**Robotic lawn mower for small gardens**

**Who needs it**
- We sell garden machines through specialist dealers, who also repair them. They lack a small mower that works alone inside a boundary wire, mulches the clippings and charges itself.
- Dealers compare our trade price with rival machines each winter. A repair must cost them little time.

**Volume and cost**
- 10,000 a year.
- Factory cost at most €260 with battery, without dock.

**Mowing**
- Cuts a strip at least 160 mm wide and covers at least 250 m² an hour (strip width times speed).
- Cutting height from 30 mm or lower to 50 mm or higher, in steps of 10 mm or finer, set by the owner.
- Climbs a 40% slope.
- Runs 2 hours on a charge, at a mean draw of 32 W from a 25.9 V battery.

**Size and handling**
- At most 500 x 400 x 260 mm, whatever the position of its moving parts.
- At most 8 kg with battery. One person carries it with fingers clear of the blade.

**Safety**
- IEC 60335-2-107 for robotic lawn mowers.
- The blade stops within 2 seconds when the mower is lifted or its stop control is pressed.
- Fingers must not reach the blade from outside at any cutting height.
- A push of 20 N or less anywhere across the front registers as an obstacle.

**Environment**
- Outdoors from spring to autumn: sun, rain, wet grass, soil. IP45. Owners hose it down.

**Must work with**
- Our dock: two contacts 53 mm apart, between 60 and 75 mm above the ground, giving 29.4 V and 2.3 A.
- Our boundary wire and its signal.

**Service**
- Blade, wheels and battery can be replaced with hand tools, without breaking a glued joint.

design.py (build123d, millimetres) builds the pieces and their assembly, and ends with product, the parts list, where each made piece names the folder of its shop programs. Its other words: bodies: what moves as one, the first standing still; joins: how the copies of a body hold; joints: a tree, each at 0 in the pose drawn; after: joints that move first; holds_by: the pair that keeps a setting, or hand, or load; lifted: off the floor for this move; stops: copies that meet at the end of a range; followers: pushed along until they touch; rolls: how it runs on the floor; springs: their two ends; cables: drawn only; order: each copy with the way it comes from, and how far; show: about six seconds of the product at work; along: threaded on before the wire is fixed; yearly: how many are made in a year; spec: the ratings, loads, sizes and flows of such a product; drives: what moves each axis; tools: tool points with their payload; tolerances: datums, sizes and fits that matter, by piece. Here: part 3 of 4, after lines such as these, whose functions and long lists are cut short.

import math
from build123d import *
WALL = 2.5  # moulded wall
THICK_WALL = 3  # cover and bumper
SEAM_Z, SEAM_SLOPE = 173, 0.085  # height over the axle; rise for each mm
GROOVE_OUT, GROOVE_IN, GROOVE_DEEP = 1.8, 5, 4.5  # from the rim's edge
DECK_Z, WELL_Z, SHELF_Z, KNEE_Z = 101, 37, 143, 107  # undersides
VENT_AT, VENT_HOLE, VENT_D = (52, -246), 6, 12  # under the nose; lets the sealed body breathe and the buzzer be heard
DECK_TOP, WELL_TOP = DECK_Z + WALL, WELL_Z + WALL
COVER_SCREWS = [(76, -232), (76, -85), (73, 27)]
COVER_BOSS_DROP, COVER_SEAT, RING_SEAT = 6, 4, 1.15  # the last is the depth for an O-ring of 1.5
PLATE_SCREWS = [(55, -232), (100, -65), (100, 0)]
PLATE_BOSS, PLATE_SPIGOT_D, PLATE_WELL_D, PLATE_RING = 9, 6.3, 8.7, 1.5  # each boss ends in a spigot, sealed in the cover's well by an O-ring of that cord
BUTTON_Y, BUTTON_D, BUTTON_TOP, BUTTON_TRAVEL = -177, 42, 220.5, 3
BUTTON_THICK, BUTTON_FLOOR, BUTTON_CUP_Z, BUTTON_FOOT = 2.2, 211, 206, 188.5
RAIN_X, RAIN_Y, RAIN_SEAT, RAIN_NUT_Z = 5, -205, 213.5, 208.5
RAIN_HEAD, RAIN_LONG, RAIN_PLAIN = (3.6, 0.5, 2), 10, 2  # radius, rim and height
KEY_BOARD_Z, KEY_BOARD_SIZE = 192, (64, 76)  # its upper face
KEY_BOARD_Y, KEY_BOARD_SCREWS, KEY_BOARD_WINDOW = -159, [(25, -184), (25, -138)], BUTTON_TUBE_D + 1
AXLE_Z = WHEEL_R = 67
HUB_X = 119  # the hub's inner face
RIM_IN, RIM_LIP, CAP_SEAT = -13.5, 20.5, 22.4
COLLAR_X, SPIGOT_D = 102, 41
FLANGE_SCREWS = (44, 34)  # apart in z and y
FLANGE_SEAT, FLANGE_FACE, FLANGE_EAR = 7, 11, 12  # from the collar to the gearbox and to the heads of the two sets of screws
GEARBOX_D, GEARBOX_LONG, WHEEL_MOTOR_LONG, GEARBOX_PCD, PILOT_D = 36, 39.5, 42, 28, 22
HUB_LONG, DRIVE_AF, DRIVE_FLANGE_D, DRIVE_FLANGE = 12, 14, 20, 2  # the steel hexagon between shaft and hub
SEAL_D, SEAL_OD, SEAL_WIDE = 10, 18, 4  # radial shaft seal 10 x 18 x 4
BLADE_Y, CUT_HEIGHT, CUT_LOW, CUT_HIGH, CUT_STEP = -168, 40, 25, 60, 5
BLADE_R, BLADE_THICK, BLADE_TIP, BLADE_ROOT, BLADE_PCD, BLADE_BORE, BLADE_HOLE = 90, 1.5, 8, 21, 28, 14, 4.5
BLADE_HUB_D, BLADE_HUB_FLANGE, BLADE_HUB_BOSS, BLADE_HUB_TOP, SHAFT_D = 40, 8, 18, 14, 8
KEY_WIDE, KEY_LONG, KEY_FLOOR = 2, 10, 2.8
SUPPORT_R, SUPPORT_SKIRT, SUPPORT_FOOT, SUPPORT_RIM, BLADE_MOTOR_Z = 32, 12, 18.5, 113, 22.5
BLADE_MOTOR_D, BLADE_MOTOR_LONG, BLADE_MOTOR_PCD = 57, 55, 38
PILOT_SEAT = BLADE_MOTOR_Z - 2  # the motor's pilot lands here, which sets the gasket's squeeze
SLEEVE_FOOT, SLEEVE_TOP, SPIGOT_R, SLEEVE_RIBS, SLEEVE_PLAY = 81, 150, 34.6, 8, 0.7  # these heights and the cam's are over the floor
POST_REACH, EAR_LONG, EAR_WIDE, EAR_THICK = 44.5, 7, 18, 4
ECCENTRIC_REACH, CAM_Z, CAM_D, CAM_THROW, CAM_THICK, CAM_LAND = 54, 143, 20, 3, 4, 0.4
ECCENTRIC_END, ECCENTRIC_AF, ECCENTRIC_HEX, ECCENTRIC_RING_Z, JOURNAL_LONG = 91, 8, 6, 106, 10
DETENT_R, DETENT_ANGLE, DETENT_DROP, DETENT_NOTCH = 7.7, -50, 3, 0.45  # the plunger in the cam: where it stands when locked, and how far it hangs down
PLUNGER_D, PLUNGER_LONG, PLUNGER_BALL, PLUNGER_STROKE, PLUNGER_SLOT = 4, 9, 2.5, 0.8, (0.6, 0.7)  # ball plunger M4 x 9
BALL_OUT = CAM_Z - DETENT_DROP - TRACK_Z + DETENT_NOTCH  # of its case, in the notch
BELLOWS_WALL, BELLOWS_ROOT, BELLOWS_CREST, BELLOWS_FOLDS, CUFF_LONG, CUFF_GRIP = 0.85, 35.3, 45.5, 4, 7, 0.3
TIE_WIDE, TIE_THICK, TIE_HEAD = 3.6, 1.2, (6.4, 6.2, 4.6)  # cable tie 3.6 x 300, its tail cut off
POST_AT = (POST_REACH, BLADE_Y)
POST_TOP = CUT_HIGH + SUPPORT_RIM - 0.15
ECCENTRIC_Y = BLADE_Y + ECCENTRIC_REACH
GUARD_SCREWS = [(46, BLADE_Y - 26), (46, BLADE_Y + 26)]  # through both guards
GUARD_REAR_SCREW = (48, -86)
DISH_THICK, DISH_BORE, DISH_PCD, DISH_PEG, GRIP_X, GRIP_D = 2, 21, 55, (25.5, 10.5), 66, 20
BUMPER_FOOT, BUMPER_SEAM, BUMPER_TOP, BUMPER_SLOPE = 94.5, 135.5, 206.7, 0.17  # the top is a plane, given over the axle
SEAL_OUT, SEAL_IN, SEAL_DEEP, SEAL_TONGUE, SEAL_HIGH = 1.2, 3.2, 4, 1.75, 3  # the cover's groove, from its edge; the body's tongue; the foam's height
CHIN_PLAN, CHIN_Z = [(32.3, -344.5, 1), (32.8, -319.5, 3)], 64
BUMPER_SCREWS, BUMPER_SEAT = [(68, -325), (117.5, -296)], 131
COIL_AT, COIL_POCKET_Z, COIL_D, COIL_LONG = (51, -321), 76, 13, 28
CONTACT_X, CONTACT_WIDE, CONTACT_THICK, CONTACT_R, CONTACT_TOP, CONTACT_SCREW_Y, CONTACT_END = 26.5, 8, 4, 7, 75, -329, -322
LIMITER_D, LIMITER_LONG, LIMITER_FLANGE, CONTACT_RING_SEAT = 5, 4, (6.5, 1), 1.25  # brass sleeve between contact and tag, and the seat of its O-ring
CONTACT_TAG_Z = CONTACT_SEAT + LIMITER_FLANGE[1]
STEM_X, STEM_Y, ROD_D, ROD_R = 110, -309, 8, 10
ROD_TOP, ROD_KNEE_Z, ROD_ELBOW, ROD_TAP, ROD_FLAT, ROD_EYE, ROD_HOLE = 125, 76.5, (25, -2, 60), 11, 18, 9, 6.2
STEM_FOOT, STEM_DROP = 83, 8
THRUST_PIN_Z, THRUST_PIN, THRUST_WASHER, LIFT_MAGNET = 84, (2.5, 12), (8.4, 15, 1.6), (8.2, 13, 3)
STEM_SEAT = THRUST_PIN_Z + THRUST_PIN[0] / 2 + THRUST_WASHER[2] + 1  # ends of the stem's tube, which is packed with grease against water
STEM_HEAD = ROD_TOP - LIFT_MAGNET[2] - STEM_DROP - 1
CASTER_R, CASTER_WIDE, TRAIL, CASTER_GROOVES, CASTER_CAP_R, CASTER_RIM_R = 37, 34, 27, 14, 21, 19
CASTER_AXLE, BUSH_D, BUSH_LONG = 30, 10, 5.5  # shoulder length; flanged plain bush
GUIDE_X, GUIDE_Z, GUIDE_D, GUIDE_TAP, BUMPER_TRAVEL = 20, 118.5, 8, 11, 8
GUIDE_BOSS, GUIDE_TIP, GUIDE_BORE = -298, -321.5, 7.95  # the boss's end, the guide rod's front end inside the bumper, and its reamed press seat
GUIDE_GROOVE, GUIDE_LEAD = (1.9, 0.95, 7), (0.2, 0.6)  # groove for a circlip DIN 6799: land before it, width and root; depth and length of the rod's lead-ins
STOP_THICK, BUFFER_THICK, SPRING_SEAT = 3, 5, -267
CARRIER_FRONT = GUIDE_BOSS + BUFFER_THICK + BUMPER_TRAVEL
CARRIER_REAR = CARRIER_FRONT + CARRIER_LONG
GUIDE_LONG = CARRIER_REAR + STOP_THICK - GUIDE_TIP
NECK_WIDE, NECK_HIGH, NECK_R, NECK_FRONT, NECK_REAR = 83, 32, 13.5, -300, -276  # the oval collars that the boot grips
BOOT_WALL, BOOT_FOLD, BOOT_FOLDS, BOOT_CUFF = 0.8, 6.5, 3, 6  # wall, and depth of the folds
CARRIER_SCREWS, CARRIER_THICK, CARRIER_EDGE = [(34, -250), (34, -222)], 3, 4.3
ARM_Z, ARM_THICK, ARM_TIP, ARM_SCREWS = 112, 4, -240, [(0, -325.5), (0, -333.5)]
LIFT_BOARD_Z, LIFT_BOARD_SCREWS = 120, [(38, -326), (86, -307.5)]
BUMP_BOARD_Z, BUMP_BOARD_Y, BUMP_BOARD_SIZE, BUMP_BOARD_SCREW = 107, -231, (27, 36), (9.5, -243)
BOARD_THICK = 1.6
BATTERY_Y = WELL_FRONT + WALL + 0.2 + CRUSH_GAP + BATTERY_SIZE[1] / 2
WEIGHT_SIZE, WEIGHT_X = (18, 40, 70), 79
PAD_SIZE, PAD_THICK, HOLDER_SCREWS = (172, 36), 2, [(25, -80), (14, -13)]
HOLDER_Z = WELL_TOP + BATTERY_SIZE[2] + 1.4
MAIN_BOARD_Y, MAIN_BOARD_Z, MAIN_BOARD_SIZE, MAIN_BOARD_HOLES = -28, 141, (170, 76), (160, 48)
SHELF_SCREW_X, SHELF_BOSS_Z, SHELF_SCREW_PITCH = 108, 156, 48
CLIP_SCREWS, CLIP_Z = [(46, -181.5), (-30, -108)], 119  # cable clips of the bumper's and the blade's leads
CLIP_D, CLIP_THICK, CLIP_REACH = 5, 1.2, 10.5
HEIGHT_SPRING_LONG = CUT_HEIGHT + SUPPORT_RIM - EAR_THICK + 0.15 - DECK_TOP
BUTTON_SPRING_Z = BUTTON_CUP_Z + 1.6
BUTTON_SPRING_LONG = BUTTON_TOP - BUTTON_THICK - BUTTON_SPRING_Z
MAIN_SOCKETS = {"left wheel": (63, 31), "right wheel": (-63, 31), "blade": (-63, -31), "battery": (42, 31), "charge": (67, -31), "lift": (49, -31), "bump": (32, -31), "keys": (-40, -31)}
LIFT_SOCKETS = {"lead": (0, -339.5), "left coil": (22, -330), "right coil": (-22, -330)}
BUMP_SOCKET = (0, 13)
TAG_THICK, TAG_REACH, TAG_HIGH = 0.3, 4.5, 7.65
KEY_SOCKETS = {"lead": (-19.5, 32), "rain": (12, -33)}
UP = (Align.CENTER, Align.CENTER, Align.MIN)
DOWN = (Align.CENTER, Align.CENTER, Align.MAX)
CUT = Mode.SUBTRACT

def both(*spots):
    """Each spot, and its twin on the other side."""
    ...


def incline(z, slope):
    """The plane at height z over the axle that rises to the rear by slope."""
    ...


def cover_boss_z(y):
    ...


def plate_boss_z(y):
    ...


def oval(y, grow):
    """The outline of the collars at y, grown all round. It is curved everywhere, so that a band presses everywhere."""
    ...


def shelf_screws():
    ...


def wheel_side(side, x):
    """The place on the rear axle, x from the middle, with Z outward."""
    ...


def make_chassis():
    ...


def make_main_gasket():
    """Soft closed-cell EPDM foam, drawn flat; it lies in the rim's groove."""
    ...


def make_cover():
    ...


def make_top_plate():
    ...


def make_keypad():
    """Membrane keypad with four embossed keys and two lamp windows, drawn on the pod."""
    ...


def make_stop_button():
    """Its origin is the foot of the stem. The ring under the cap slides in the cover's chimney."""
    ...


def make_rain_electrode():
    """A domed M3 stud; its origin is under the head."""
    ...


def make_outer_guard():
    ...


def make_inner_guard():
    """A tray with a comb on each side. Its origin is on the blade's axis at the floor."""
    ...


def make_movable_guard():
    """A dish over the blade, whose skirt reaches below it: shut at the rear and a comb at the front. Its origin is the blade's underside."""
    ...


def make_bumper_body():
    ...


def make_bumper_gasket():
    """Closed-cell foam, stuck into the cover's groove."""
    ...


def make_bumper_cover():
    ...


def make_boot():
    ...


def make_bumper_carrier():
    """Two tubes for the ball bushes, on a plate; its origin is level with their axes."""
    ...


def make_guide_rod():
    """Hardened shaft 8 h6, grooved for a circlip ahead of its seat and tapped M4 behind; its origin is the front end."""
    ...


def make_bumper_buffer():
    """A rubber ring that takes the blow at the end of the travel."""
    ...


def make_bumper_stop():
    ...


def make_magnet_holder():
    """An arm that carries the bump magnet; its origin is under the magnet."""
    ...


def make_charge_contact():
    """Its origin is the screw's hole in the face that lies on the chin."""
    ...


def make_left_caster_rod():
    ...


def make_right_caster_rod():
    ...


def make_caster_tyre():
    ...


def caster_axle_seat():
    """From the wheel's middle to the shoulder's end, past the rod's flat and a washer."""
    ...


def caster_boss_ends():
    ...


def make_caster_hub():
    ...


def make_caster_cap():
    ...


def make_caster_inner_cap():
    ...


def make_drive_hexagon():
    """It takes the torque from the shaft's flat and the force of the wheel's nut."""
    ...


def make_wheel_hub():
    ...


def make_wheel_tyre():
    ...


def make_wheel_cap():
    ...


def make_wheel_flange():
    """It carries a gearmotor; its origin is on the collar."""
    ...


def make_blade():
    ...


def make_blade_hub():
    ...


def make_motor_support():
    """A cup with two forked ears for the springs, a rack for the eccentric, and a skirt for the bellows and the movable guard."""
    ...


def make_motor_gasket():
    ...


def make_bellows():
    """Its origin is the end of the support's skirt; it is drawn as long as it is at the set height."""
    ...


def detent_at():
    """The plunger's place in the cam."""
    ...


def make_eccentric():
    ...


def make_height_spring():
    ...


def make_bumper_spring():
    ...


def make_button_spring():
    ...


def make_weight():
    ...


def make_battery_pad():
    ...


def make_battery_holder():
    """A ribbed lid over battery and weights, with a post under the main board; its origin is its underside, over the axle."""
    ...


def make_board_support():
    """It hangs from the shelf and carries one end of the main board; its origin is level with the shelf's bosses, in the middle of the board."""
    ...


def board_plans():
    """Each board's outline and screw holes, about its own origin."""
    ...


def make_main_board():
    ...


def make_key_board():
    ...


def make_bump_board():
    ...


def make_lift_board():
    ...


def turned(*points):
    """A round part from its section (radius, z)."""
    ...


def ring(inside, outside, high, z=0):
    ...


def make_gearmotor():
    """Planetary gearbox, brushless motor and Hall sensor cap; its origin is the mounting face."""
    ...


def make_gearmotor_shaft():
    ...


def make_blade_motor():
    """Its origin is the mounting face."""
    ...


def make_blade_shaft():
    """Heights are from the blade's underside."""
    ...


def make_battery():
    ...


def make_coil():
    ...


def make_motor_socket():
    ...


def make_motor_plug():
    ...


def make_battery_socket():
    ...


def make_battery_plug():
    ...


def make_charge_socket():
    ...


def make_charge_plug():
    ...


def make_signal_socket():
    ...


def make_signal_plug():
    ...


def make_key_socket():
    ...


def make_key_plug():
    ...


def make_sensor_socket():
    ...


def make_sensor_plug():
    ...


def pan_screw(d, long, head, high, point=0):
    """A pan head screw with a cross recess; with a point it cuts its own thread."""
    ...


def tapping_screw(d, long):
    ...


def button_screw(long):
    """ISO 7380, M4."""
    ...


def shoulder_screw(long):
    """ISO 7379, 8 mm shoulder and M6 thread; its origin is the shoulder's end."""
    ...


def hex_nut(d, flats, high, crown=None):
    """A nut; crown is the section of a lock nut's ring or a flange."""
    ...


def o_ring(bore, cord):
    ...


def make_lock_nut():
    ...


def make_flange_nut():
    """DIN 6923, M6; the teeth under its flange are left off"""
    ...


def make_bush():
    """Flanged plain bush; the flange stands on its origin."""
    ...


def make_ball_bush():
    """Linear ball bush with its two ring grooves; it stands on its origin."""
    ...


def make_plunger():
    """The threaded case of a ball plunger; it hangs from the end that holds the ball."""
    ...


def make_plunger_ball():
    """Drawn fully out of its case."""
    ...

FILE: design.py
def make_limiter():
    """A compression limiter with a flange; its origin is the end of its shank."""
    (flange, thick), r = LIMITER_FLANGE, LIMITER_D / 2
    return turned((1.65, 0), (r - 0.2, 0), (r, 0.2), (r, LIMITER_LONG), (flange / 2, LIMITER_LONG), (flange / 2, LIMITER_LONG + thick), (1.65, LIMITER_LONG + thick))


def round_tie(r):
    """A cable tie drawn tight about Z, with its head toward -Y."""
    with BuildPart() as tie:
        Cylinder(r + TIE_THICK, TIE_WIDE)
        with Locations(Location((0, -r - 0.1), (90, 0, 0))):
            Box(*TIE_HEAD, align=UP)
        Cylinder(r, 2 * TIE_WIDE, mode=CUT)
    return tie.part


def make_sleeve_tie():
    return round_tie(SPIGOT_R + BELLOWS_WALL - 0.05)


def make_support_tie():
    return round_tie(SUPPORT_R + BELLOWS_WALL - 0.25)


def make_boot_tie():
    """The same about the boot's cuff, with its head underneath; its origin is on the floor."""
    inside = BOOT_WALL - 0.1
    with BuildPart() as tie:
        extrude(Face(oval(0, inside + TIE_THICK)), TIE_WIDE / 2, both=True)
        with Locations((0, 0, GUIDE_Z - NECK_HIGH / 2 - inside - 0.1)):
            Box(*TIE_HEAD, align=DOWN)
        extrude(Face(oval(0, inside)), TIE_WIDE, both=True, mode=CUT)
    return tie.part


def make_shaft_seal():
    """Its air side lies on its origin."""
    r, outer, w = SEAL_D / 2, SEAL_OD / 2, SEAL_WIDE
    return turned((r + 0.9, 0), (outer - 0.3, 0), (outer, 0.4), (outer, w - 0.4), (outer - 0.3, w), (outer - 1.1, w), (outer - 1.1, 1.1), (r + 1.3, 1.1), (r + 1.5, w - 0.2), (r + 0.9, w - 0.2), (r, 0.72 * w), (r + 0.8, 1.1))


def make_circlip():
    """DIN 6799, for a groove of 7."""
    with BuildPart() as clip:
        with BuildSketch():
            Circle(7)
            Circle(3.5, mode=CUT)
            Polygon((0, 0), (2, -2.9), (7.2, -3.6), (7.2, 3.6), (2, 2.9), align=None, mode=CUT)
        extrude(amount=0.9)
    return clip.part


def make_shaft_key():
    with BuildPart() as key:
        Box(KEY_LONG, KEY_WIDE, KEY_WIDE, align=UP)
        chamfer(key.edges(), 0.2)
    return key.part


def make_cable_clip():
    """A nylon P-clip, closed; its origin is under the screw and its loop lies toward +X."""
    r, t = CLIP_D / 2, CLIP_THICK
    with BuildPart() as clip:
        with BuildSketch(Plane.XZ):
            with Locations((-5, 0)):
                Rectangle(CLIP_REACH + 5, 2 * t, align=(Align.MIN, Align.MIN))
            with Locations((CLIP_REACH, r + t)):
                Circle(r + t)
                Circle(r, mode=CUT)
        extrude(amount=5, both=True)
        fillet(clip.edges().filter_by(Axis.Z).group_by(Axis.X)[0], 4)
        Cylinder(2.2, 10, mode=CUT)
    return clip.part


def make_solder_tag():
    """M3, with its tail bent up."""
    with BuildPart() as tag:
        Cylinder(2.75, TAG_THICK, align=UP)
        Box(TAG_REACH, 3, TAG_THICK, align=(Align.MIN, Align.CENTER, Align.MIN))
        with Locations((TAG_REACH, 0)):
            Box(TAG_THICK, 3, TAG_HIGH, align=UP)
        Cylinder(1.6, 2, mode=CUT)
        with Locations(Location((TAG_REACH, 0, TAG_HIGH - 1.5), (0, 90, 0))):
            Cylinder(0.7, 2, mode=CUT)
    return tag.part


# ---------------------------------------------------------------- places

SIDES = (1, -1)
FLIP, BACKWARD, FORWARD = Rot(180, 0, 0), Rot(-90, 0, 0), Rot(90, 0, 0)  # Z turned down, to the rear and to the front
CUTTER = Pos(0, BLADE_Y, CUT_HEIGHT)
MAIN_BOARD = Pos(0, MAIN_BOARD_Y, MAIN_BOARD_Z)
LIFT_BOARD = Pos(0, 0, LIFT_BOARD_Z)
BUMP_BOARD = Pos(0, BUMP_BOARD_Y, BUMP_BOARD_Z)
KEY_BOARD = Pos(0, KEY_BOARD_Y, KEY_BOARD_Z) * Rot(0, 180, 0)  # its parts hang underneath
DETENT = Pos(0, ECCENTRIC_Y, CAM_Z - DETENT_DROP) * Pos(detent_at()) * FLIP
TIE_YS = (NECK_FRONT - BOOT_CUFF / 2, NECK_REAR + BOOT_CUFF / 2)
CLIPS = [Pos(x, y, CLIP_Z) * Rot(0, 0, 180 * (x < 0)) for x, y in CLIP_SCREWS]


def collar(side, z=0, x=0, y=0):
    return wheel_side(side, COLLAR_X) * Pos(x, y, z)


def caster(side, z=0):
    """The place on a caster's axle, with Z outward."""
    return Location((side * STEM_X, STEM_Y + TRAIL, CASTER_R), (0, side * 90, 0)) * Pos(0, 0, z)


def circle(d, start=0):
    """Four spots on a bolt circle."""
    return [(d / 2 * math.cos(a), d / 2 * math.sin(a)) for a in (math.radians(start + 90 * k) for k in range(4))]


def on_board(board, spots, *names):
    return [board * Pos(*spots[name], BOARD_THICK) for name in names]


FLANGE_HOLES = both(*((FLANGE_SCREWS[0] / 2, way * FLANGE_SCREWS[1] / 2) for way in SIDES))
MOTOR_PLUGS = on_board(MAIN_BOARD, MAIN_SOCKETS, "left wheel", "right wheel", "blade")
BATTERY_PLUG, CHARGE_PLUG = on_board(MAIN_BOARD, MAIN_SOCKETS, "battery", "charge")
SIGNAL_PLUGS = [*on_board(MAIN_BOARD, MAIN_SOCKETS, "lift"), *on_board(LIFT_BOARD, LIFT_SOCKETS, "lead")]
KEY_PLUGS = [*on_board(MAIN_BOARD, MAIN_SOCKETS, "keys"), *on_board(KEY_BOARD, KEY_SOCKETS, "lead")]
SENSOR_PLUGS = [*on_board(MAIN_BOARD, MAIN_SOCKETS, "bump"), BUMP_BOARD * Pos(*BUMP_SOCKET, BOARD_THICK), *on_board(LIFT_BOARD, LIFT_SOCKETS, "left coil", "right coil"), *on_board(KEY_BOARD, KEY_SOCKETS, "rain")]

if __name__ == "__main__":
    flange, gearmotor, gearmotor_shaft, hub, tyre, cap = make_wheel_flange(), make_gearmotor(), make_gearmotor_shaft(), make_wheel_hub(), make_wheel_tyre(), make_wheel_cap()
    caster_hub, caster_tyre, caster_cap, inner_cap = make_caster_hub(), make_caster_tyre(), make_caster_cap(), make_caster_inner_cap()
    weight, support, contact, coil, bumper_spring, stop, electrode = make_weight(), make_board_support(), make_charge_contact(), make_coil(), make_bumper_spring(), make_bumper_stop(), make_rain_electrode()
    motor_socket, motor_plug, signal_socket, signal_plug, sensor_socket, sensor_plug = make_motor_socket(), make_motor_plug(), make_signal_socket(), make_signal_plug(), make_sensor_socket(), make_sensor_plug()
    bush, ball_bush, seal, tag, lock_nut, limiter, boot_tie = make_bush(), make_ball_bush(), make_shaft_seal(), make_solder_tag(), make_lock_nut(), make_limiter(), make_boot_tie()
    height_spring, guide_rod, buffer, key_socket, key_plug = make_height_spring(), make_guide_rod(), make_bumper_buffer(), make_key_socket(), make_key_plug()
    flange_nut, m3_nut, drive, clip = make_flange_nut(), hex_nut(3, 5.5, 2.4), make_drive_hexagon(), make_cable_clip()
    m3x10, m4x20, m4x8, m4x10, m4x12 = pan_screw(3, 10, 5.6, 2.4), pan_screw(4, 20, 8, 3.1), button_screw(8), button_screw(10), button_screw(12)
    st29x9, st29x16 = tapping_screw(2.9, 9.5), tapping_screw(2.9, 16)
    st35x9, st35x13, st42x16 = tapping_screw(3.5, 9.5), tapping_screw(3.5, 13), tapping_screw(4.2, 16)
    axle_screw, thrust_pin, thrust_washer, spring_washer = shoulder_screw(CASTER_AXLE), ring(1.5, *THRUST_PIN, -THRUST_PIN[1] / 2), ring(*THRUST_WASHER), ring(3.1, 6.2, 0.8)
    m3_insert, m4_insert, circlip = ring(3, 4, 6, -6), ring(4, 5, 8, -8), make_circlip()
    nylon_washer, m4_washer, m5_washer, m6_washer, wheel_washer, lift_magnet = ring(3.2, 7, 0.5), ring(4.3, 12, 1), ring(5.3, 15, 1), ring(6.4, 12, 1.6), ring(6.4, 18, 1.6), ring(*LIFT_MAGNET)
    flange_ring, boss_ring, screw_ring, m3_ring = o_ring(SPIGOT_D, 2), o_ring(6, PLATE_RING), o_ring(5, 1.5), o_ring(3, 1.5)
    assembly = Compound(children=[
        Location() * make_chassis(),  # Chassis-1
        Pos(*VENT_AT, DECK_TOP) * turned((0, 0), (VENT_D / 2, 0), (VENT_D / 2, 0.3), (0, 0.3)),  # Vent-1
        *[collar(s, 0, x, y) * m4_insert for s in SIDES for x, y in FLANGE_HOLES],  # Flange insert
        *[collar(s) * flange for s in SIDES],  # Wheel flange
        *[collar(s, -1.3) * flange_ring for s in SIDES],  # Flange seal
        *[collar(s, FLANGE_FACE + SEAL_WIDE) * FLIP * seal for s in SIDES],  # Wheel shaft seal
        *[collar(s, FLANGE_SEAT) * gearmotor for s in SIDES],  # Gearmotor
        *[collar(s, FLANGE_SEAT) * gearmotor_shaft for s in SIDES],  # Gearmotor shaft
        *[collar(s, FLANGE_FACE, x, y) * nylon_washer for s in SIDES for x, y in circle(GEARBOX_PCD, 45)],  # Sealing washer
        *[collar(s, FLANGE_FACE + 0.5, x, y) * m3x10 for s in SIDES for x, y in circle(GEARBOX_PCD, 45)],  # Gearbox screw
        *[collar(s, FLANGE_EAR, x, y) * m4x20 for s in SIDES for x, y in FLANGE_HOLES],  # Flange screw
        *[wheel_side(s, HUB_X) * drive for s in SIDES],  # Drive hexagon
        *[wheel_side(s, HUB_X) * hub for s in SIDES],  # Wheel hub
        *[wheel_side(s, HUB_X) * tyre for s in SIDES],  # Wheel tyre
        *[wheel_side(s, HUB_X + HUB_LONG) * wheel_washer for s in SIDES],  # Wheel washer
        *[wheel_side(s, HUB_X + HUB_LONG + 1.6) * lock_nut for s in SIDES],  # Wheel nut
        *[wheel_side(s, HUB_X + CAP_SEAT) * cap for s in SIDES],  # Wheel cap
        Pos(0, BATTERY_Y, WELL_TOP) * make_battery(),  # Battery-1
        *[Pos(s * WEIGHT_X, BATTERY_Y, WELL_TOP) * weight for s in SIDES],  # Weight
        Pos(0, BATTERY_Y, HOLDER_Z - PAD_THICK) * make_battery_pad(),  # Battery pad-1
        Pos(0, 0, HOLDER_Z) * make_battery_holder(),  # Battery holder-1
        *[Pos(x, y, HOLDER_Z + WALL) * st35x9 for x, y in both(*HOLDER_SCREWS)],  # Holder screw
        CUTTER * make_motor_support(),  # Motor support-1

        CUTTER * Pos(0, 0, PILOT_SEAT - SEAL_WIDE) * seal,  # Blade shaft seal-1
        CUTTER * Pos(0, 0, BLADE_MOTOR_Z - 0.8) * make_motor_gasket(),  # Motor gasket-1
        CUTTER * Pos(0, 0, BLADE_MOTOR_Z) * make_blade_motor(),  # Blade motor-1
        CUTTER * make_blade_shaft(),  # Blade motor shaft-1
        CUTTER * Pos(KEY_FLOOR, 0, BLADE_HUB_TOP / 2) * Rot(0, 90, 0) * make_shaft_key(),  # Shaft key-1
        CUTTER * make_blade_hub(),  # Blade hub-1
        CUTTER * FLIP * m4_washer,  # Hub washer-1
        CUTTER * Pos(0, 0, -1) * FLIP * m4x12,  # Hub screw-1
        CUTTER * make_blade(),  # Blade-1
        *[CUTTER * Pos(x, y) * FLIP * m4x8 for x, y in circle(BLADE_PCD)],  # Blade screw
        *[CUTTER * Pos(x, y, SUPPORT_FOOT) * FLIP * m4x10 for x, y in circle(BLADE_MOTOR_PCD, 45)],  # Motor screw
        CUTTER * Pos(0, 0, SUPPORT_SKIRT) * make_bellows(),  # Bellows-1
        Pos(0, BLADE_Y, DECK_Z - CUFF_LONG / 2) * make_sleeve_tie(),  # Sleeve tie-1
        CUTTER * Pos(0, 0, SUPPORT_SKIRT + CUFF_LONG / 2) * make_support_tie(),  # Support tie-1
        CUTTER * make_movable_guard(),  # Movable guard-1
        *[CUTTER * Pos(x, y, SUPPORT_SKIRT - DISH_THICK) * FLIP * st35x9 for x, y in circle(DISH_PCD)],  # Dish screw
        *[Pos(x, y, DECK_TOP) * height_spring for x, y in both(POST_AT)],  # Height spring
        *[Pos(x, y, POST_TOP) * m5_washer for x, y in both(POST_AT)],  # Height washer
        *[Pos(x, y, POST_TOP + 1) * st42x16 for x, y in both(POST_AT)],  # Height screw
        Pos(0, ECCENTRIC_Y, ECCENTRIC_END) * make_eccentric(),  # Eccentric-1
        Pos(0, ECCENTRIC_Y, ECCENTRIC_RING_Z) * o_ring(7.5, 1.5),  # Eccentric seal-1
        Pos(0, ECCENTRIC_Y, DECK_Z - 1.05) * Rot(0, 0, -90) * circlip,  # Circlip-1
        DETENT * make_plunger(),  # Detent plunger-1
        DETENT * Pos(0, 0, BALL_OUT - PLUNGER_STROKE) * make_plunger_ball(),  # Detent ball-1
        Location() * make_outer_guard(),  # Outer guard-1
        Pos(0, BLADE_Y) * make_inner_guard(),  # Inner guard-1
        *[Pos(x, y, DECK_Z - WALL * (1 + (y < GUARD_REAR_SCREW[1]))) * FLIP * m4_washer for x, y in both(*GUARD_SCREWS, GUARD_REAR_SCREW)],  # Guard washer
        *[Pos(x, y, DECK_Z - WALL * (1 + (y < GUARD_REAR_SCREW[1])) - 1) * FLIP * st42x16 for x, y in both(*GUARD_SCREWS, GUARD_REAR_SCREW)],  # Guard screw
        Location() * make_bumper_body(),  # Bumper body-1
        *[Pos(s * GUIDE_X, GUIDE_TIP + GUIDE_GROOVE[0], GUIDE_Z) * BACKWARD * Rot(0, 0, 90) * circlip for s in SIDES],  # Guide clip
        *[Pos(x, y, ARM_Z) * m3_insert for x, y in ARM_SCREWS],  # Arm insert
        *[Pos(s * STEM_X, STEM_Y, STEM_HEAD) * bush for s in SIDES],  # Upper bush
        *[Pos(s * STEM_X, STEM_Y, STEM_SEAT) * FLIP * bush for s in SIDES],  # Lower bush
        *[Pos(s * CONTACT_X, CONTACT_SCREW_Y, CHIN_Z + CONTACT_RING_SEAT / 2) * screw_ring for s in SIDES],  # Contact seal
        *[Pos(s * CONTACT_X, CONTACT_SCREW_Y, CHIN_Z) * contact for s in SIDES],  # Charge contact
        *[Pos(s * CONTACT_X, CONTACT_SCREW_Y, CHIN_Z) * limiter for s in SIDES],  # Contact sleeve
        *[Pos(s * CONTACT_X, CONTACT_SCREW_Y, CONTACT_TAG_Z) * Rot(0, 0, 90 + s * 90) * tag for s in SIDES],  # Contact tag
        *[Pos(s * CONTACT_X, CONTACT_SCREW_Y, CONTACT_TAG_Z + TAG_THICK) * spring_washer for s in SIDES],  # Contact washer
        *[Pos(s * CONTACT_X, CONTACT_SCREW_Y, CONTACT_TAG_Z + TAG_THICK + 0.8) * m3x10 for s in SIDES],  # Contact screw
        *[Pos(x, y, COIL_POCKET_Z + THICK_WALL) * coil for x, y in both(COIL_AT)],  # Boundary coil
        Pos(0, ARM_TIP, ARM_Z) * make_magnet_holder(),  # Magnet holder-1
        Pos(0, ARM_TIP, ARM_Z) * turned((0, 0), (3, 0), (3, 3), (0, 3)),  # Bump magnet-1
        *[Pos(x, y, ARM_Z + ARM_THICK) * m3x10 for x, y in ARM_SCREWS],  # Arm screw
        LIFT_BOARD * make_lift_board(),  # Lift board-1
        *[LIFT_BOARD * Pos(x, y, BOARD_THICK) * st29x9 for x, y in board_plans()["lift"][1]],  # Lift board screw
        Pos(0, 0, BUMPER_SEAM + SEAL_DEEP - SEAL_HIGH) * make_bumper_gasket(),  # Bumper gasket-1
        *[Pos(x, y, BUMPER_SEAT - RING_SEAT / 2) * m3_ring for x, y in both(*BUMPER_SCREWS)],  # Bumper screw seal
        Location() * make_bumper_cover(),  # Bumper cover-1
        *[Pos(x, y, BUMPER_SEAT - 3) * FLIP * st29x16 for x, y in both(*BUMPER_SCREWS)],  # Bumper screw
        Pos(STEM_X, STEM_Y) * make_left_caster_rod(),  # Left caster rod-1
        Pos(-STEM_X, STEM_Y) * make_right_caster_rod(),  # Right caster rod-1
        *[Pos(s * STEM_X, STEM_Y, THRUST_PIN_Z) * Rot(0, 90, 0) * thrust_pin for s in SIDES],  # Thrust pin
        *[Pos(s * STEM_X, STEM_Y, THRUST_PIN_Z + THRUST_PIN[0] / 2) * thrust_washer for s in SIDES],  # Thrust washer
        *[Pos(s * STEM_X, STEM_Y, ROD_TOP) * FLIP * lift_magnet for s in SIDES],  # Lift magnet
        *[Pos(s * STEM_X, STEM_Y, ROD_TOP) * m4_washer for s in SIDES],  # Stem washer
        *[Pos(s * STEM_X, STEM_Y, ROD_TOP + 1) * m4x8 for s in SIDES],  # Stem screw
        *[caster(s) * caster_hub for s in SIDES],  # Caster hub
        *[caster(s, caster_boss_ends()[0]) * FLIP * bush for s in SIDES],  # Inner bush
        *[caster(s, caster_boss_ends()[1]) * bush for s in SIDES],  # Outer bush
        *[caster(s) * caster_tyre for s in SIDES],  # Caster tyre
        *[caster(s, CASTER_WIDE / 2 - 3) * caster_cap for s in SIDES],  # Caster cap
        *[caster(s, 3 - CASTER_WIDE / 2) * FLIP * inner_cap for s in SIDES],  # Caster inner cap
        *[caster(s, caster_axle_seat()) * axle_screw for s in SIDES],  # Caster axle
        *[caster(s, caster_axle_seat()) * FLIP * m6_washer for s in SIDES],  # Axle washer
        *[caster(s, -ROD_ELBOW[0] - 0.2 * ROD_D) * FLIP * flange_nut for s in SIDES],  # Axle nut
        Location() * make_boot(),  # Boot-1
        *[Pos(0, y) * boot_tie for y in TIE_YS],  # Boot tie
        *[Pos(s * GUIDE_X, NECK_FRONT, GUIDE_Z) * BACKWARD * bumper_spring for s in SIDES],  # Bumper spring
        Pos(0, 0, GUIDE_Z) * make_bumper_carrier(),  # Bumper carrier-1
        *[Pos(s * GUIDE_X, CARRIER_FRONT, GUIDE_Z) * BACKWARD * ball_bush for s in SIDES],  # Front bush
        *[Pos(s * GUIDE_X, CARRIER_REAR, GUIDE_Z) * FORWARD * ball_bush for s in SIDES],  # Rear bush
        *[Pos(s * GUIDE_X, GUIDE_TIP, GUIDE_Z) * BACKWARD * guide_rod for s in SIDES],  # Guide rod
        *[Pos(s * GUIDE_X, GUIDE_BOSS, GUIDE_Z) * BACKWARD * buffer for s in SIDES],  # Bumper buffer
        *[Pos(s * GUIDE_X, GUIDE_TIP + GUIDE_LONG, GUIDE_Z) * FORWARD * stop for s in SIDES],  # Bumper stop
        *[Pos(s * GUIDE_X, GUIDE_TIP + GUIDE_LONG, GUIDE_Z) * BACKWARD * m4_washer for s in SIDES],  # Guide washer
        *[Pos(s * GUIDE_X, GUIDE_TIP + GUIDE_LONG + 1, GUIDE_Z) * BACKWARD * m4x8 for s in SIDES],  # Guide screw
        *[Pos(x, y, GUIDE_Z + CARRIER_THICK / 2) * st35x13 for x, y in both(*CARRIER_SCREWS)],  # Carrier screw
        *[place * clip for place in CLIPS],  # Cable clip
        *[place * Pos(0, 0, 2 * CLIP_THICK) * st42x16 for place in CLIPS],  # Clip screw
        BUMP_BOARD * make_bump_board(),  # Bump board-1
        *[BUMP_BOARD * Pos(x, y, BOARD_THICK) * st29x9 for x, y in board_plans()["bump"][1]],  # Bump board screw
        *[Pos(0, MAIN_BOARD_Y, SHELF_BOSS_Z) * Rot(0, 0, 90 - s * 90) * support for s in SIDES],  # Board support
        *[Pos(x, y, SHELF_BOSS_Z + WALL) * st35x9 for x, y in shelf_screws()],  # Support screw
        MAIN_BOARD * make_main_board(),  # Main board-1
        *[MAIN_BOARD * Pos(x, y, BOARD_THICK) * st29x9 for x, y in board_plans()["main"][1]],  # Main board screw
        *[place * motor_socket for place in MOTOR_PLUGS],  # Motor socket
        *[place * motor_plug for place in MOTOR_PLUGS],  # Motor plug
        BATTERY_PLUG * make_battery_socket(),  # Battery socket-1
        BATTERY_PLUG * make_battery_plug(),  # Battery plug-1
        CHARGE_PLUG * make_charge_socket(),  # Charge socket-1
        CHARGE_PLUG * make_charge_plug(),  # Charge plug-1
        *[place * signal_socket for place in SIGNAL_PLUGS],  # Signal socket
        *[place * signal_plug for place in SIGNAL_PLUGS],  # Signal plug
        *[place * key_socket for place in KEY_PLUGS],  # Key socket
        *[place * key_plug for place in KEY_PLUGS],  # Key plug
        *[place * sensor_socket for place in SENSOR_PLUGS],  # Sensor socket
        *[place * sensor_plug for place in SENSOR_PLUGS],  # Sensor plug
        Location(incline(SEAM_Z - GROOVE_DEEP, SEAM_SLOPE)) * make_main_gasket(),  # Main gasket-1
        *[Pos(x, y, cover_boss_z(y) - RING_SEAT / 2) * screw_ring for x, y in both(*COVER_SCREWS)],  # Screw seal
        Location() * make_cover(),  # Cover-1
        *[Pos(x, y, cover_boss_z(y)) * FLIP * m4_insert for x, y in both(*COVER_SCREWS)],  # Cover insert
        *[Pos(x, y, cover_boss_z(y) - COVER_SEAT) * FLIP * m4x20 for x, y in both(*COVER_SCREWS)],  # Cover screw
        Location() * make_top_plate(),  # Top plate-1
        *[Pos(x, y, plate_boss_z(y) + 1.5 * PLATE_RING) * boss_ring for x, y in both(*PLATE_SCREWS)],  # Plate seal
        *[Pos(x, y, plate_boss_z(y) - WALL) * FLIP * st29x9 for x, y in both(*PLATE_SCREWS)],  # Plate screw
        Location() * make_keypad(),  # Keypad-1
        *[Pos(s * RAIN_X, RAIN_Y, RAIN_SEAT - RING_SEAT / 2) * m3_ring for s in SIDES],  # Electrode seal
        *[Pos(s * RAIN_X, RAIN_Y, RAIN_SEAT) * electrode for s in SIDES],  # Rain electrode
        *[Pos(s * RAIN_X, RAIN_Y, RAIN_NUT_Z) * Rot(0, 0, 90 - s * 90) * FLIP * tag for s in SIDES],  # Electrode tag
        *[Pos(s * RAIN_X, RAIN_Y, RAIN_NUT_Z - TAG_THICK) * FLIP * m3_nut for s in SIDES],  # Electrode nut
        Pos(0, BUTTON_Y, BUTTON_CUP_Z - 1) * o_ring(8, 1.5),  # Button seal-1
        Pos(0, BUTTON_Y, BUTTON_CUP_Z) * ring(8.4, 16, 1.6),  # Button washer-1
        Pos(0, BUTTON_Y, BUTTON_SPRING_Z) * make_button_spring(),  # Button spring-1
        Pos(0, BUTTON_Y, BUTTON_FOOT) * make_stop_button(),  # Stop button-1
        Pos(0, BUTTON_Y, BUTTON_FOOT) * FLIP * ring(4, 10, 3),  # Button magnet-1
        Pos(0, BUTTON_Y, BUTTON_FOOT - 3) * FLIP * st35x13,  # Button screw-1
        KEY_BOARD * make_key_board(),  # Key board-1
        *[KEY_BOARD * Pos(x, y, BOARD_THICK) * st29x9 for x, y in board_plans()["key"][1]],  # Key board screw
    ])


# ---------------------------------------------------------------- product

X, Y, Z = [1, 0, 0], [0, 1, 0], [0, 0, 1]
RIGHT, FRONT, BELOW = [-1, 0, 0], [0, -1, 0], [0, 0, -1]
BLACK, GLOSS, GREY, RUBBER = "#2c2c2f plastic", "#18181a plastic", "#3d3d42 plastic", "black rubber"
OUTWARD, HAND = {1: X, 2: RIGHT}, {1: "left", 2: "right"}  # by the number of the copy


def made(name, material, finish, **more):
    return {name: {"folder": name.lower().replace(" ", "_"), "material": material, "finish": finish, **more}}


def bought(names, what, material=None, finish=None, grams=None, **more):
    facts = {"bought": what, "material": material, "finish": finish, "grams": grams, **more}
    return {name: {key: value for key, value in facts.items() if value is not None} for name in names.split(", ")}


def stainless(names, what):
    """A standard fastener in A2, for the wet and beside magnets."""
    return bought(names, what, "stainless steel", "stainless steel")


def thread(d, pitch, start, end, male=False):
    return {"male": male, "d": d, "pitch": pitch, "from": list(start), "to": list(end)}


def copies(name, last, first=1):
    return [f"{name}-{k}" for k in range(first, last + 1)]


def copy(k, *names):
    return [f"{name}-{k}" for name in names]


def pairs(*names):
    return [one for name in names for one in copies(name, 2)]


def put(what, way=None, travel=40, **more):
    return {"put": what if isinstance(what, list) else [what], **({"from": way, "travel": travel} if way else {}), **more}


def against(way):
    return [-n for n in way]


def board_steps(name, board, way, *sockets):
    return {"group": name, "steps": [put(board), put(list(sockets), way, 20)]}


def drive_steps(k):
    out, four = OUTWARD[k], lambda name: copies(name, 4 * k, 4 * k - 3)
    return [put(four("Flange insert"), out),
            {"group": f"{HAND[k]} drive", "steps": [put(f"Wheel flange-{k}"), put(f"Wheel shaft seal-{k}", out), put(f"Flange seal-{k}", against(out)), put(copy(k, "Gearmotor", "Gearmotor shaft"), against(out), 50),
                                                    put(four("Sealing washer"), out), put(four("Gearbox screw"), out)]},
            put(f"@{HAND[k]} drive", out, 110), put(four("Flange screw"), out)]


def wheel_steps(k):
    out = OUTWARD[k]
    return [{"group": f"{HAND[k]} wheel", "steps": [put(f"Wheel hub-{k}"), put(f"Wheel tyre-{k}", against(out), 50), put(f"Drive hexagon-{k}", against(out))]},
            put(f"@{HAND[k]} wheel", out, 50), put(f"Wheel washer-{k}", out), put(f"Wheel nut-{k}", out), put(f"Wheel cap-{k}", out, 20)]


def stem_steps(k):
    return [{"group": f"{HAND[k]} stem", "steps": [put(f"{HAND[k].title()} caster rod-1"), put(f"Thrust pin-{k}", OUTWARD[k], 20), put(f"Thrust washer-{k}", Z, 50)]},
            put(f"@{HAND[k]} stem", BELOW, 80), put(f"Lift magnet-{k}", Z), put(f"Stem washer-{k}", Z), put(f"Stem screw-{k}", Z)]


def caster_steps(k):
    out = OUTWARD[k]
    return [{"group": f"{HAND[k]} caster wheel", "steps": [put(f"Caster hub-{k}"), put(f"Inner bush-{k}", against(out), 20), put(f"Outer bush-{k}", out, 20),
                                                           put(f"Caster tyre-{k}", out), put(f"Caster inner cap-{k}", against(out), 20), put(f"Caster axle-{k}", out, 60), put(f"Axle washer-{k}", against(out), 20)]},
            put(f"@{HAND[k]} caster wheel", out, 60), put(f"Axle nut-{k}", against(out), 20), put(f"Caster cap-{k}", out, 20)]


def plug_end(body, place, family, shift=0):
    """Where a lead leaves its plug, and the way it points."""
    return [body, list((place * Pos(shift, 0, family[3])).position), list(Plane(place).z_dir)]


def arch(end, x, y):
    """The half circle by which a lead that passes a board's edge at x, y turns back into a plug's end, and that end."""
    body, at, way = end
    half = (Vector(x, y, at[2]) - Vector(at)) / 2
    return [*((body, *(Vector(at) + half * (1 + math.cos(a)) + Vector(way) * half.length * math.sin(a))) for a in map(math.radians, range(0, 180, 45))), end]


def in_clip(k, across=0, up=0):
    """A lead's way through a clip's loop, from the front."""
    return sorted((("frame", *(CLIPS[k] * Pos(CLIP_REACH + across, end, CLIP_THICK + CLIP_D / 2 + up)).position) for end in (-5, 0, 5)), key=lambda point: point[2])


def lead(d, finish, start, *through):
    """A cable from one end through points (body, x, y, z) to the other; both ends point into the cable."""
    *through, (body, end, way) = through
    return {"d": d, "finish": finish, "through": [start, *([on, list(at)] for on, *at in through), [body, end, against(way)]]}


GEARMOTOR = "brushless gear motor 36 mm, 24 V 14 W, 71:1, 66 rpm, 2 N m, with Hall sensors"
BLADE_MOTOR = "brushless motor 57 mm, 24 V 60 W, 4200 rpm, with Hall sensors"
PLUNGER = "ball plunger M4 x 9, slot, steel, 4 to 9 N"
MOTOR_END = COLLAR_X + FLANGE_SEAT - GEARBOX_LONG - WHEEL_MOTOR_LONG
SHAFT_THREAD = HUB_X - COLLAR_X - FLANGE_SEAT + HUB_LONG - 0.5
SHOULDER_THREAD = [thread(6, 1, (0, 0, -2.6), (0, 0, -11), male=True)]

product = {
    "name": "Robotic lawn mower",
    "yearly": 10000,
    "pieces": {
        **made("Chassis", "ASA", BLACK), **made("Cover", "ASA", GLOSS), **made("Top plate", "PC", GLOSS), **made("Main gasket", "foam", "dark grey foam"),
        **made("Stop button", "acetal (POM)", "#d5222b plastic"), **made("Button spring", "stainless steel 304", "stainless steel"),
        **made("Rain electrode", "stainless steel 304", "stainless steel", threads=[thread(3, 0.5, (0, 0, -RAIN_PLAIN), (0, 0, -RAIN_LONG), male=True)]),
        **made("Wheel flange", "PA6-GF30", BLACK), **made("Drive hexagon", "sintered stainless steel", "steel"),
        **made("Wheel hub", "PA6", GREY), **made("Wheel tyre", "rubber EPDM", RUBBER), **made("Wheel cap", "PP", GREY),
        **made("Weight", "mild steel S235", "zinc steel"), **made("Battery pad", "foam", "dark grey foam"), **made("Battery holder", "ABS", BLACK), **made("Board support", "ABS", BLACK),
        **made("Motor support", "PA6-GF30", BLACK), **made("Motor gasket", "rubber EPDM", RUBBER), **made("Bellows", "rubber EPDM", RUBBER), **made("Height spring", "stainless steel 304", "stainless steel"),
        **made("Eccentric", "aluminium 6061-T6", "aluminium", threads=[thread(4, 0.7, (*detent_at(), CAM_Z - ECCENTRIC_END + CAM_THICK), (*detent_at(), CAM_Z - ECCENTRIC_END))]),
        **made("Blade", "stainless steel 420", "stainless steel"),
        **made("Blade hub", "aluminium 6061-T6", "aluminium", threads=[thread(4, 0.7, (x, y, BLADE_THICK), (x, y, BLADE_HUB_FLANGE)) for x, y in circle(BLADE_PCD)]),
        **made("Outer guard", "PP", BLACK), **made("Inner guard", "PP", BLACK), **made("Movable guard", "PP", BLACK),
        **made("Bumper body", "ASA", GREY), **made("Bumper cover", "ASA", GREY), **made("Bumper gasket", "foam", "dark grey foam"), **made("Boot", "rubber EPDM", RUBBER),
        **made("Bumper carrier", "PA6-GF30", BLACK), **made("Bumper spring", "stainless steel 304", "stainless steel"), **made("Bumper stop", "acetal (POM)", "white plastic"), **made("Magnet holder", "ABS", BLACK),
        **made("Guide rod", "hardened shaft steel", "ground steel", threads=[thread(4, 0.7, (0, 0, GUIDE_LONG), (0, 0, GUIDE_LONG - GUIDE_TAP))]),
        **made("Bumper buffer", "rubber EPDM", RUBBER),
        **made("Charge contact", "brass C260", "nickel", threads=[thread(3, 0.5, (0, 0, 0), (0, 0, -CONTACT_THICK))]),
        **made("Left caster rod", "stainless steel 304", "stainless steel", threads=[thread(4, 0.7, (0, 0, ROD_TOP), (0, 0, ROD_TOP - ROD_TAP))]),
        **made("Right caster rod", "stainless steel 304", "stainless steel", threads=[thread(4, 0.7, (0, 0, ROD_TOP), (0, 0, ROD_TOP - ROD_TAP))]),
        **made("Caster hub", "acetal (POM)", BLACK), **made("Caster tyre", "rubber EPDM", RUBBER), **made("Caster cap", "PP", BLACK), **made("Caster inner cap", "PP", BLACK),
        **made("Main board", "FR4", "green"), **made("Key board", "FR4", "green"), **made("Lift board", "FR4", "green"), **made("Bump board", "FR4", "green"),
        # the motors are ordered with the shaft ends drawn here
        **bought("Gearmotor", GEARMOTOR, "steel", "steel", 420, threads=[thread(3, 0.5, (x, y, 0), (x, y, -8)) for x, y in circle(GEARBOX_PCD, 45)]),
        **bought("Gearmotor shaft", GEARMOTOR, "steel", "steel", 18, threads=[thread(6, 1, (0, 0, SHAFT_THREAD), (0, 0, SHAFT_THREAD + 10), male=True)]),
        **bought("Blade motor", BLADE_MOTOR, "steel", "black paint", 500, threads=[thread(4, 0.7, (x, y, 0), (x, y, 8)) for x, y in circle(BLADE_MOTOR_PCD, 45)]),
        **bought("Blade motor shaft", BLADE_MOTOR, "stainless steel", "steel", 14, threads=[thread(4, 0.7, (0, 0, 0.5), (0, 0, 13.5))]),
        **bought("Battery", "lithium-ion battery pack 25.9 V 5 Ah, 7S2P of 18650 cells, with protection board and thermistor", "lithium-ion cells in shrink sleeve", "blue plastic", 720),
        **bought("Keypad", "membrane keypad with four keys and a flat tail, self-adhesive", "PET", GLOSS, 6),
        **bought("Vent", "acoustic vent 12 mm, IP67, porous membrane on a self-adhesive polyester ring", "PET", "white plastic", 0.03),
        **bought("Boundary coil", "pick-up coil 100 mH on a ferrite core, 13 x 28", "ferrite and copper", "black plastic", 16),
        **bought("Motor socket", "Micro-Fit 3.0 header, 8 ways, 8.5 A", "PA6", "black plastic", 1.6), **bought("Motor plug", "Micro-Fit 3.0 plug, 8 ways, 8.5 A", "PA6", "black plastic", 2),
        **bought("Battery socket", "Micro-Fit 3.0 header, 6 ways, 8.5 A", "PA6", "black plastic", 1.3), **bought("Battery plug", "Micro-Fit 3.0 plug, 6 ways, 8.5 A", "PA6", "black plastic", 1.6),
        **bought("Charge socket", "Micro-Fit 3.0 header, 2 ways, 8.5 A", "PA6", "black plastic", 0.6), **bought("Charge plug", "Micro-Fit 3.0 plug, 2 ways, 8.5 A", "PA6", "black plastic", 0.7),
        **bought("Signal socket", "JST XH header, 6 ways, 3 A", "PA6", "white plastic", 0.6), **bought("Signal plug", "JST XH plug, 6 ways, 3 A", "PA6", "white plastic", 0.6),
        **bought("Key socket", "JST XH header, 8 ways, 3 A", "PA6", "white plastic", 0.8), **bought("Key plug", "JST XH plug, 8 ways, 3 A", "PA6", "white plastic", 0.8),
        **bought("Sensor socket", "JST XH header, 3 ways, 3 A", "PA6", "white plastic", 0.3), **bought("Sensor plug", "JST XH plug, 3 ways, 3 A", "PA6", "white plastic", 0.3),
        **bought("Wheel shaft seal, Blade shaft seal", "rotary shaft seal 10 x 18 x 4, type A, nbr", "rubber", RUBBER, 1.5),
        **bought("Upper bush, Lower bush, Inner bush, Outer bush", "flanged plain bush 8 x 10 x 5.5, flange 15, plastic", "filled pa6 with solid lubricant", "dark grey plastic", 0.37),
        **bought("Caster axle", "shoulder screw 8 x 30, M6, ISO 7379, stainless A2", "stainless steel", "stainless steel", 19, threads=SHOULDER_THREAD),
        **bought("Front bush, Rear bush", "linear ball bush 8 x 15 x 24, standard, 274 N", "bearing steel", "ground steel", 16),
        **bought("Detent plunger", PLUNGER, "mild steel", "blackened steel", 0.67, threads=[thread(4, 0.7, (0, 0, -PLUNGER_LONG), (0, 0, 0), male=True)]),
        **bought("Detent ball", PLUNGER, "hardened steel", "hardened steel", 0.064),
        **bought("Sleeve tie, Support tie, Boot tie", "cable tie 3.6 x 300, nylon, 180 N", "pa66", "black plastic", 1.38, flexible=True),
        **bought("Contact sleeve", "compression limiter with flange, M3, 5 x 4, brass", "brass", "brass", 0.57),
        **bought("Contact washer", "spring lock washer M3, DIN 127 B, 3.1 x 6.2 x 0.8, stainless A2", "stainless steel", "stainless steel", 0.11),
        **bought("Thrust pin", "slotted spring pin ISO 8752 2.5 x 12, stainless A2", "stainless steel", "stainless steel", 0.27),
        **bought("Thrust washer", "small washer ISO7092 M8, 15 x 1.6, stainless A2", "stainless steel", "stainless steel", 1.5),
        **bought("Shaft key", "square-ended parallel key DIN6885 B 2 x 2 x 10, steel C45", "steel C45", "bright steel", 0.31),
        **bought("Contact tag, Electrode tag", "solder tag M3, tail bent up 90 deg", "brass, tinned", "tinned", 0.105),
        **bought("Hub washer, Guard washer, Stem washer, Guide washer", "large washer ISO7093 M4, 12 x 1, stainless A2", "stainless steel", "stainless steel", 0.8),
        **bought("Height washer", "large washer ISO7093 M5, 15 x 1, stainless A2", "stainless steel", "stainless steel", 1.2),
        **bought("Wheel washer", "large washer ISO7093 M6, 18 x 1.6, stainless A2", "stainless steel", "stainless steel", 2.8),
        **bought("Axle nut", "serrated flange nut M6, DIN 6923, stainless A2", "stainless steel", "stainless steel", 3.8, threads=[thread(6, 1, (0, 0, 0), (0, 0, 6))]),
        **bought("Cable clip", "nylon P-clip 5 mm, 10 wide, M4, black", "pa6", "black plastic", 0.6, flexible=True),
        **bought("Lift magnet", "ring magnet 13 x 8.2 x 3, magnetised along, neodymium", "neodymium", "nickel", 1.8),
        **bought("Button magnet", "ring magnet 10 x 4 x 3, magnetised along, neodymium", "neodymium", "nickel", 1.5),
        **bought("Bump magnet", "MAGNET 6x3"), **stainless("Circlip, Guide clip", "DIN6799 7"), **bought("Sealing washer", "NYLON M3"),
        **bought("Flange seal", "ORING 41x2"), **bought("Eccentric seal", "ORING 7.5x1.5"), **bought("Button seal", "ORING 8x1.5"),
        **bought("Electrode seal, Bumper screw seal", "ORING 3x1.5"), **bought("Screw seal, Contact seal", "ORING 5x1.5"), **bought("Plate seal", "ORING 6x1.5"),
        **bought("Flange insert, Cover insert", "INSERT M4x8"), **bought("Arm insert", "INSERT M3x6"),
        **stainless("Flange screw, Cover screw", "ISO7045 M4x20"), **stainless("Gearbox screw, Arm screw, Contact screw", "ISO7045 M3x10"),
        **bought("Blade screw", "button head screw M4 x 8, ISO 7380, with nylon locking patch, stainless A2", "stainless steel", "stainless steel", 1.27, threads=[thread(4, 0.7, (0, 0, 0), (0, 0, -8), male=True)]),
        **stainless("Stem screw, Guide screw", "ISO7380 M4x8"), **stainless("Motor screw", "ISO7380 M4x10"), **stainless("Hub screw", "ISO7380 M4x12"),
        **stainless("Guard screw, Height screw, Clip screw", "TAPPING 4.2x16"), **stainless("Carrier screw, Button screw", "TAPPING 3.5x13"), **stainless("Holder screw, Support screw, Dish screw", "TAPPING 3.5x9.5"),
        **stainless("Bumper screw", "TAPPING 2.9x16"), **stainless("Plate screw, Main board screw, Key board screw, Lift board screw, Bump board screw", "TAPPING 2.9x9.5"),
        **stainless("Wheel nut", "ISO7040 M6"), **stainless("Electrode nut", "ISO4032 M3"),
        **stainless("Axle washer", "ISO7089 M6"), **stainless("Button washer", "ISO7089 M8"),
    },
    "bodies": {
        "frame": ["Chassis-1"],
        **{f"{HAND[k]} wheel": copy(k, "Gearmotor shaft", "Drive hexagon", "Wheel hub", "Wheel tyre", "Wheel washer", "Wheel nut", "Wheel cap") for k in HAND},
        "cutter": [*copy(1, "Motor support", "Blade shaft seal", "Motor gasket", "Blade motor", "Support tie", "Movable guard"), *copies("Motor screw", 4), *copies("Dish screw", 4)],
        "blade": [*copy(1, "Blade motor shaft", "Shaft key", "Blade hub", "Hub washer", "Hub screw", "Blade"), *copies("Blade screw", 4)],
        "eccentric": copy(1, "Eccentric", "Eccentric seal", "Circlip", "Detent plunger"),
        "detent": ["Detent ball-1"],
        "bumper": [*copy(1, "Bumper body", "Bumper cover", "Bumper gasket", "Magnet holder", "Bump magnet", "Lift board", "Boot tie"), *copies("Bumper screw", 4), *copies("Bumper screw seal", 4), *copies("Lift board screw", 4),
                   *pairs("Guide clip", "Arm insert", "Upper bush", "Lower bush", "Contact seal", "Charge contact", "Contact sleeve", "Contact tag", "Contact washer", "Contact screw", "Boundary coil", "Arm screw"),
                   *pairs("Guide rod", "Bumper buffer", "Bumper stop", "Guide washer", "Guide screw"),
                   *copy(2, "Signal socket", "Signal plug"), *copy(3, "Sensor socket", "Sensor plug"), *copy(4, "Sensor socket", "Sensor plug")],
        **{f"{HAND[k]} caster": [f"{HAND[k].title()} caster rod-1", *copy(k, "Thrust pin", "Thrust washer", "Lift magnet", "Stem washer", "Stem screw", "Caster axle", "Axle washer", "Axle nut")] for k in HAND},
        **{f"{HAND[k]} caster wheel": copy(k, "Caster hub", "Inner bush", "Outer bush", "Caster tyre", "Caster cap", "Caster inner cap") for k in HAND},
        "button": copy(1, "Stop button", "Button magnet", "Button screw"),
    },
    "joins": [
        *([one, "Chassis-1", "press"] for one in copies("Flange insert", 8)),
        *([one, "Cover-1", "press"] for one in copies("Cover insert", 6)),
        *([one, "Bumper body-1", "press"] for one in pairs("Guide rod", "Arm insert", "Upper bush", "Lower bush")),
        *([one, "Bumper carrier-1", "press"] for one in pairs("Front bush", "Rear bush")),
        *([one, "Bumper body-1", "glue"] for one in pairs("Boundary coil")),
        *([*copy(k, *names), how] for k in HAND for *names, how in (("Wheel shaft seal", "Wheel flange", "press"), ("Wheel tyre", "Wheel hub", "press"), ("Wheel cap", "Wheel hub", "snap"),
                                                                   ("Inner bush", "Caster hub", "press"), ("Outer bush", "Caster hub", "press"),
                                                                   ("Caster tyre", "Caster hub", "press"), ("Caster cap", "Caster hub", "snap"), ("Caster inner cap", "Caster hub", "snap"))),
        ["Blade shaft seal-1", "Motor support-1", "press"], ["Bump magnet-1", "Magnet holder-1", "glue"], ["Keypad-1", "Cover-1", "glue"],
        ["Battery pad-1", "Battery holder-1", "glue"], ["Vent-1", "Chassis-1", "glue"], ["Bumper gasket-1", "Bumper cover-1", "glue"],
        *([f"{one}-{k}", f"{HAND[k].title()} caster rod-1", how] for k in HAND for one, how in (("Thrust pin", "press"), ("Lift magnet", "glue"), ("Stem screw", "glue"))),
        *([*copy(k, "Bumper buffer", "Guide rod"), "press"] for k in HAND),
        *([one, sleeve, "clamp"] for sleeve, tie_name in (("Bellows-1", "Sleeve tie-1"), ("Boot-1", "Boot tie-2")) for one in ("Chassis-1", tie_name)),
        ["Support tie-1", "Motor support-1", "tie"], ["Boot tie-1", "Bumper body-1", "tie"],  # each with a cuff between
        # thread glue locks the screws that turn or shake, except the blade's with their nylon patch, and seals those of the contacts
        ["Hub screw-1", "Blade motor shaft-1", "glue"], *([one, "Blade motor-1", "glue"] for one in copies("Motor screw", 4)),
        *([one, f"Gearmotor-{k}", "glue"] for k in HAND for one in copies("Gearbox screw", 4 * k, 4 * k - 3)),
        *([*copy(k, *names), "glue"] for k in HAND for names in (("Contact screw", "Charge contact"), ("Guide screw", "Guide rod"))), ["Detent plunger-1", "Eccentric-1", "glue"],
        *([one, "Main board-1", "solder"] for one in (*copies("Motor socket", 3), *copy(1, "Battery socket", "Charge socket", "Signal socket", "Key socket", "Sensor socket"))),
        *([one, "Lift board-1", "solder"] for one in ("Signal socket-2", "Sensor socket-3", "Sensor socket-4")),
        ["Key socket-2", "Key board-1", "solder"], ["Sensor socket-5", "Key board-1", "solder"], ["Sensor socket-2", "Bump board-1", "solder"],
        *([*copy(k + 1, f"{kind} plug", f"{kind} socket"), "snap"] for kind, count in (("Motor", 3), ("Battery", 1), ("Charge", 1), ("Signal", 2), ("Key", 2), ("Sensor", 5)) for k in range(count)),
    ],

    "joints": [
        *({"name": f"{HAND[k]} wheel", "type": "hinge", "on": "frame", "moves": f"{HAND[k]} wheel", "at": [s * HUB_X, 0, AXLE_Z], "axis": X} for k, s in zip(HAND, SIDES)),
        {"name": "eccentric", "type": "hinge", "on": "frame", "moves": "eccentric", "at": [0, ECCENTRIC_Y, DECK_Z], "axis": Z, "range": [0, 180], "holds_by": ["Detent ball-1", "Chassis-1"]},
        {"name": "detent", "type": "slide", "on": "eccentric", "moves": "detent", "at": list(DETENT.position), "axis": Z, "range": [BALL_OUT - PLUNGER_STROKE, BALL_OUT]},
        {"name": "cutting height", "type": "slide", "on": "frame", "moves": "cutter", "at": [0, BLADE_Y, DECK_Z], "axis": Z, "range": [CUT_LOW - CUT_HEIGHT, CUT_HIGH - CUT_HEIGHT],
         "after": {"eccentric": 180}, "holds_by": ["Eccentric-1", "Motor support-1"]},
        {"name": "blade", "type": "hinge", "on": "cutter", "moves": "blade", "at": [0, BLADE_Y, CUT_HEIGHT], "axis": Z},
        {"name": "bumper", "type": "slide", "on": "frame", "moves": "bumper", "at": [0, SPRING_SEAT, GUIDE_Z], "axis": Y, "range": [0, BUMPER_TRAVEL]},
        *({"name": f"{HAND[k]} caster", "type": "turn-slide", "on": "bumper", "moves": f"{HAND[k]} caster", "at": [s * STEM_X, STEM_Y, STEM_FOOT], "axis": Z, "range": [-STEM_DROP, 0], "lifted": True} for k, s in zip(HAND, SIDES)),
        *({"name": f"{HAND[k]} caster wheel", "type": "hinge", "on": f"{HAND[k]} caster", "moves": f"{HAND[k]} caster wheel", "at": list(caster(s).position), "axis": X} for k, s in zip(HAND, SIDES)),
        {"name": "stop button", "type": "slide", "on": "frame", "moves": "button", "at": [0, BUTTON_Y, BUTTON_CUP_Z], "axis": BELOW, "range": [0, BUTTON_TRAVEL]},
    ],
    "followers": [{"joint": "detent", "between": ["Detent ball-1", "Chassis-1"], "toward": -1}],
    "stops": [
        *({"joint": "eccentric", "at": angle, "between": ["Detent plunger-1", "Chassis-1"]} for angle in (0, 180)),
        {"joint": "cutting height", "at": CUT_LOW - CUT_HEIGHT, "between": ["Motor support-1", "Chassis-1"]},
        {"joint": "cutting height", "at": CUT_HIGH - CUT_HEIGHT, "between": ["Motor support-1", "Height washer-1"]},
        {"joint": "bumper", "at": 0, "between": ["Bumper stop-1", "Rear bush-1"]},
        {"joint": "bumper", "at": BUMPER_TRAVEL, "between": ["Bumper buffer-1", "Front bush-1"]},
        *({"joint": f"{HAND[k]} caster.slide", "at": 0, "between": copy(k, "Thrust washer", "Lower bush")} for k in HAND),
        *({"joint": f"{HAND[k]} caster.slide", "at": -STEM_DROP, "between": copy(k, "Lift magnet", "Upper bush")} for k in HAND),
        {"joint": "stop button", "at": 0, "between": ["Button magnet-1", "Cover-1"]},
        {"joint": "stop button", "at": BUTTON_TRAVEL, "between": ["Stop button-1", "Cover-1"]},
    ],
    "springs": [
        *({"copy": f"Height spring-{k}", "from": ["frame", [s * POST_REACH, BLADE_Y, DECK_TOP]], "to": ["cutter", [s * POST_REACH, BLADE_Y, DECK_TOP + HEIGHT_SPRING_LONG]]} for k, s in zip(HAND, SIDES)),
        *({"copy": f"Bumper spring-{k}", "from": ["frame", [s * GUIDE_X, SPRING_SEAT, GUIDE_Z]], "to": ["bumper", [s * GUIDE_X, NECK_FRONT, GUIDE_Z]]} for k, s in zip(HAND, SIDES)),
        {"copy": "Button spring-1", "from": ["frame", [0, BUTTON_Y, BUTTON_SPRING_Z]], "to": ["button", [0, BUTTON_Y, BUTTON_SPRING_Z + BUTTON_SPRING_LONG]]},
        {"copy": "Bellows-1", "from": ["frame", [0, BLADE_Y, DECK_Z]], "to": ["cutter", [0, BLADE_Y, CUT_HEIGHT + SUPPORT_SKIRT]]},
        {"copy": "Boot-1", "from": ["frame", [0, NECK_REAR + BOOT_CUFF, GUIDE_Z]], "to": ["bumper", [0, NECK_FRONT - BOOT_CUFF, GUIDE_Z]]},
    ],
    "drives": [
        *({"joint": f"{HAND[k]} wheel", "by": copy(k, "Gearmotor", "Gearmotor shaft"), "rated": 2, "peak": 4, "speed": 66 * 6} for k in HAND),
        {"joint": "blade", "by": ["Blade motor-1", "Blade motor shaft-1"], "rated": 0.14, "peak": 0.28, "speed": 4200 * 6},
    ],
    "tools": [{"on": "Blade-1", "at": [0, BLADE_Y, CUT_HEIGHT], "payload_kg": 0}],
    "rolls": {"along": FRONT, "wheels": [[f"{HAND[k]} {joint}", f"{tyre_name}-{k}"] for joint, tyre_name in (("wheel", "Wheel tyre"), ("caster wheel", "Caster tyre")) for k in HAND]},
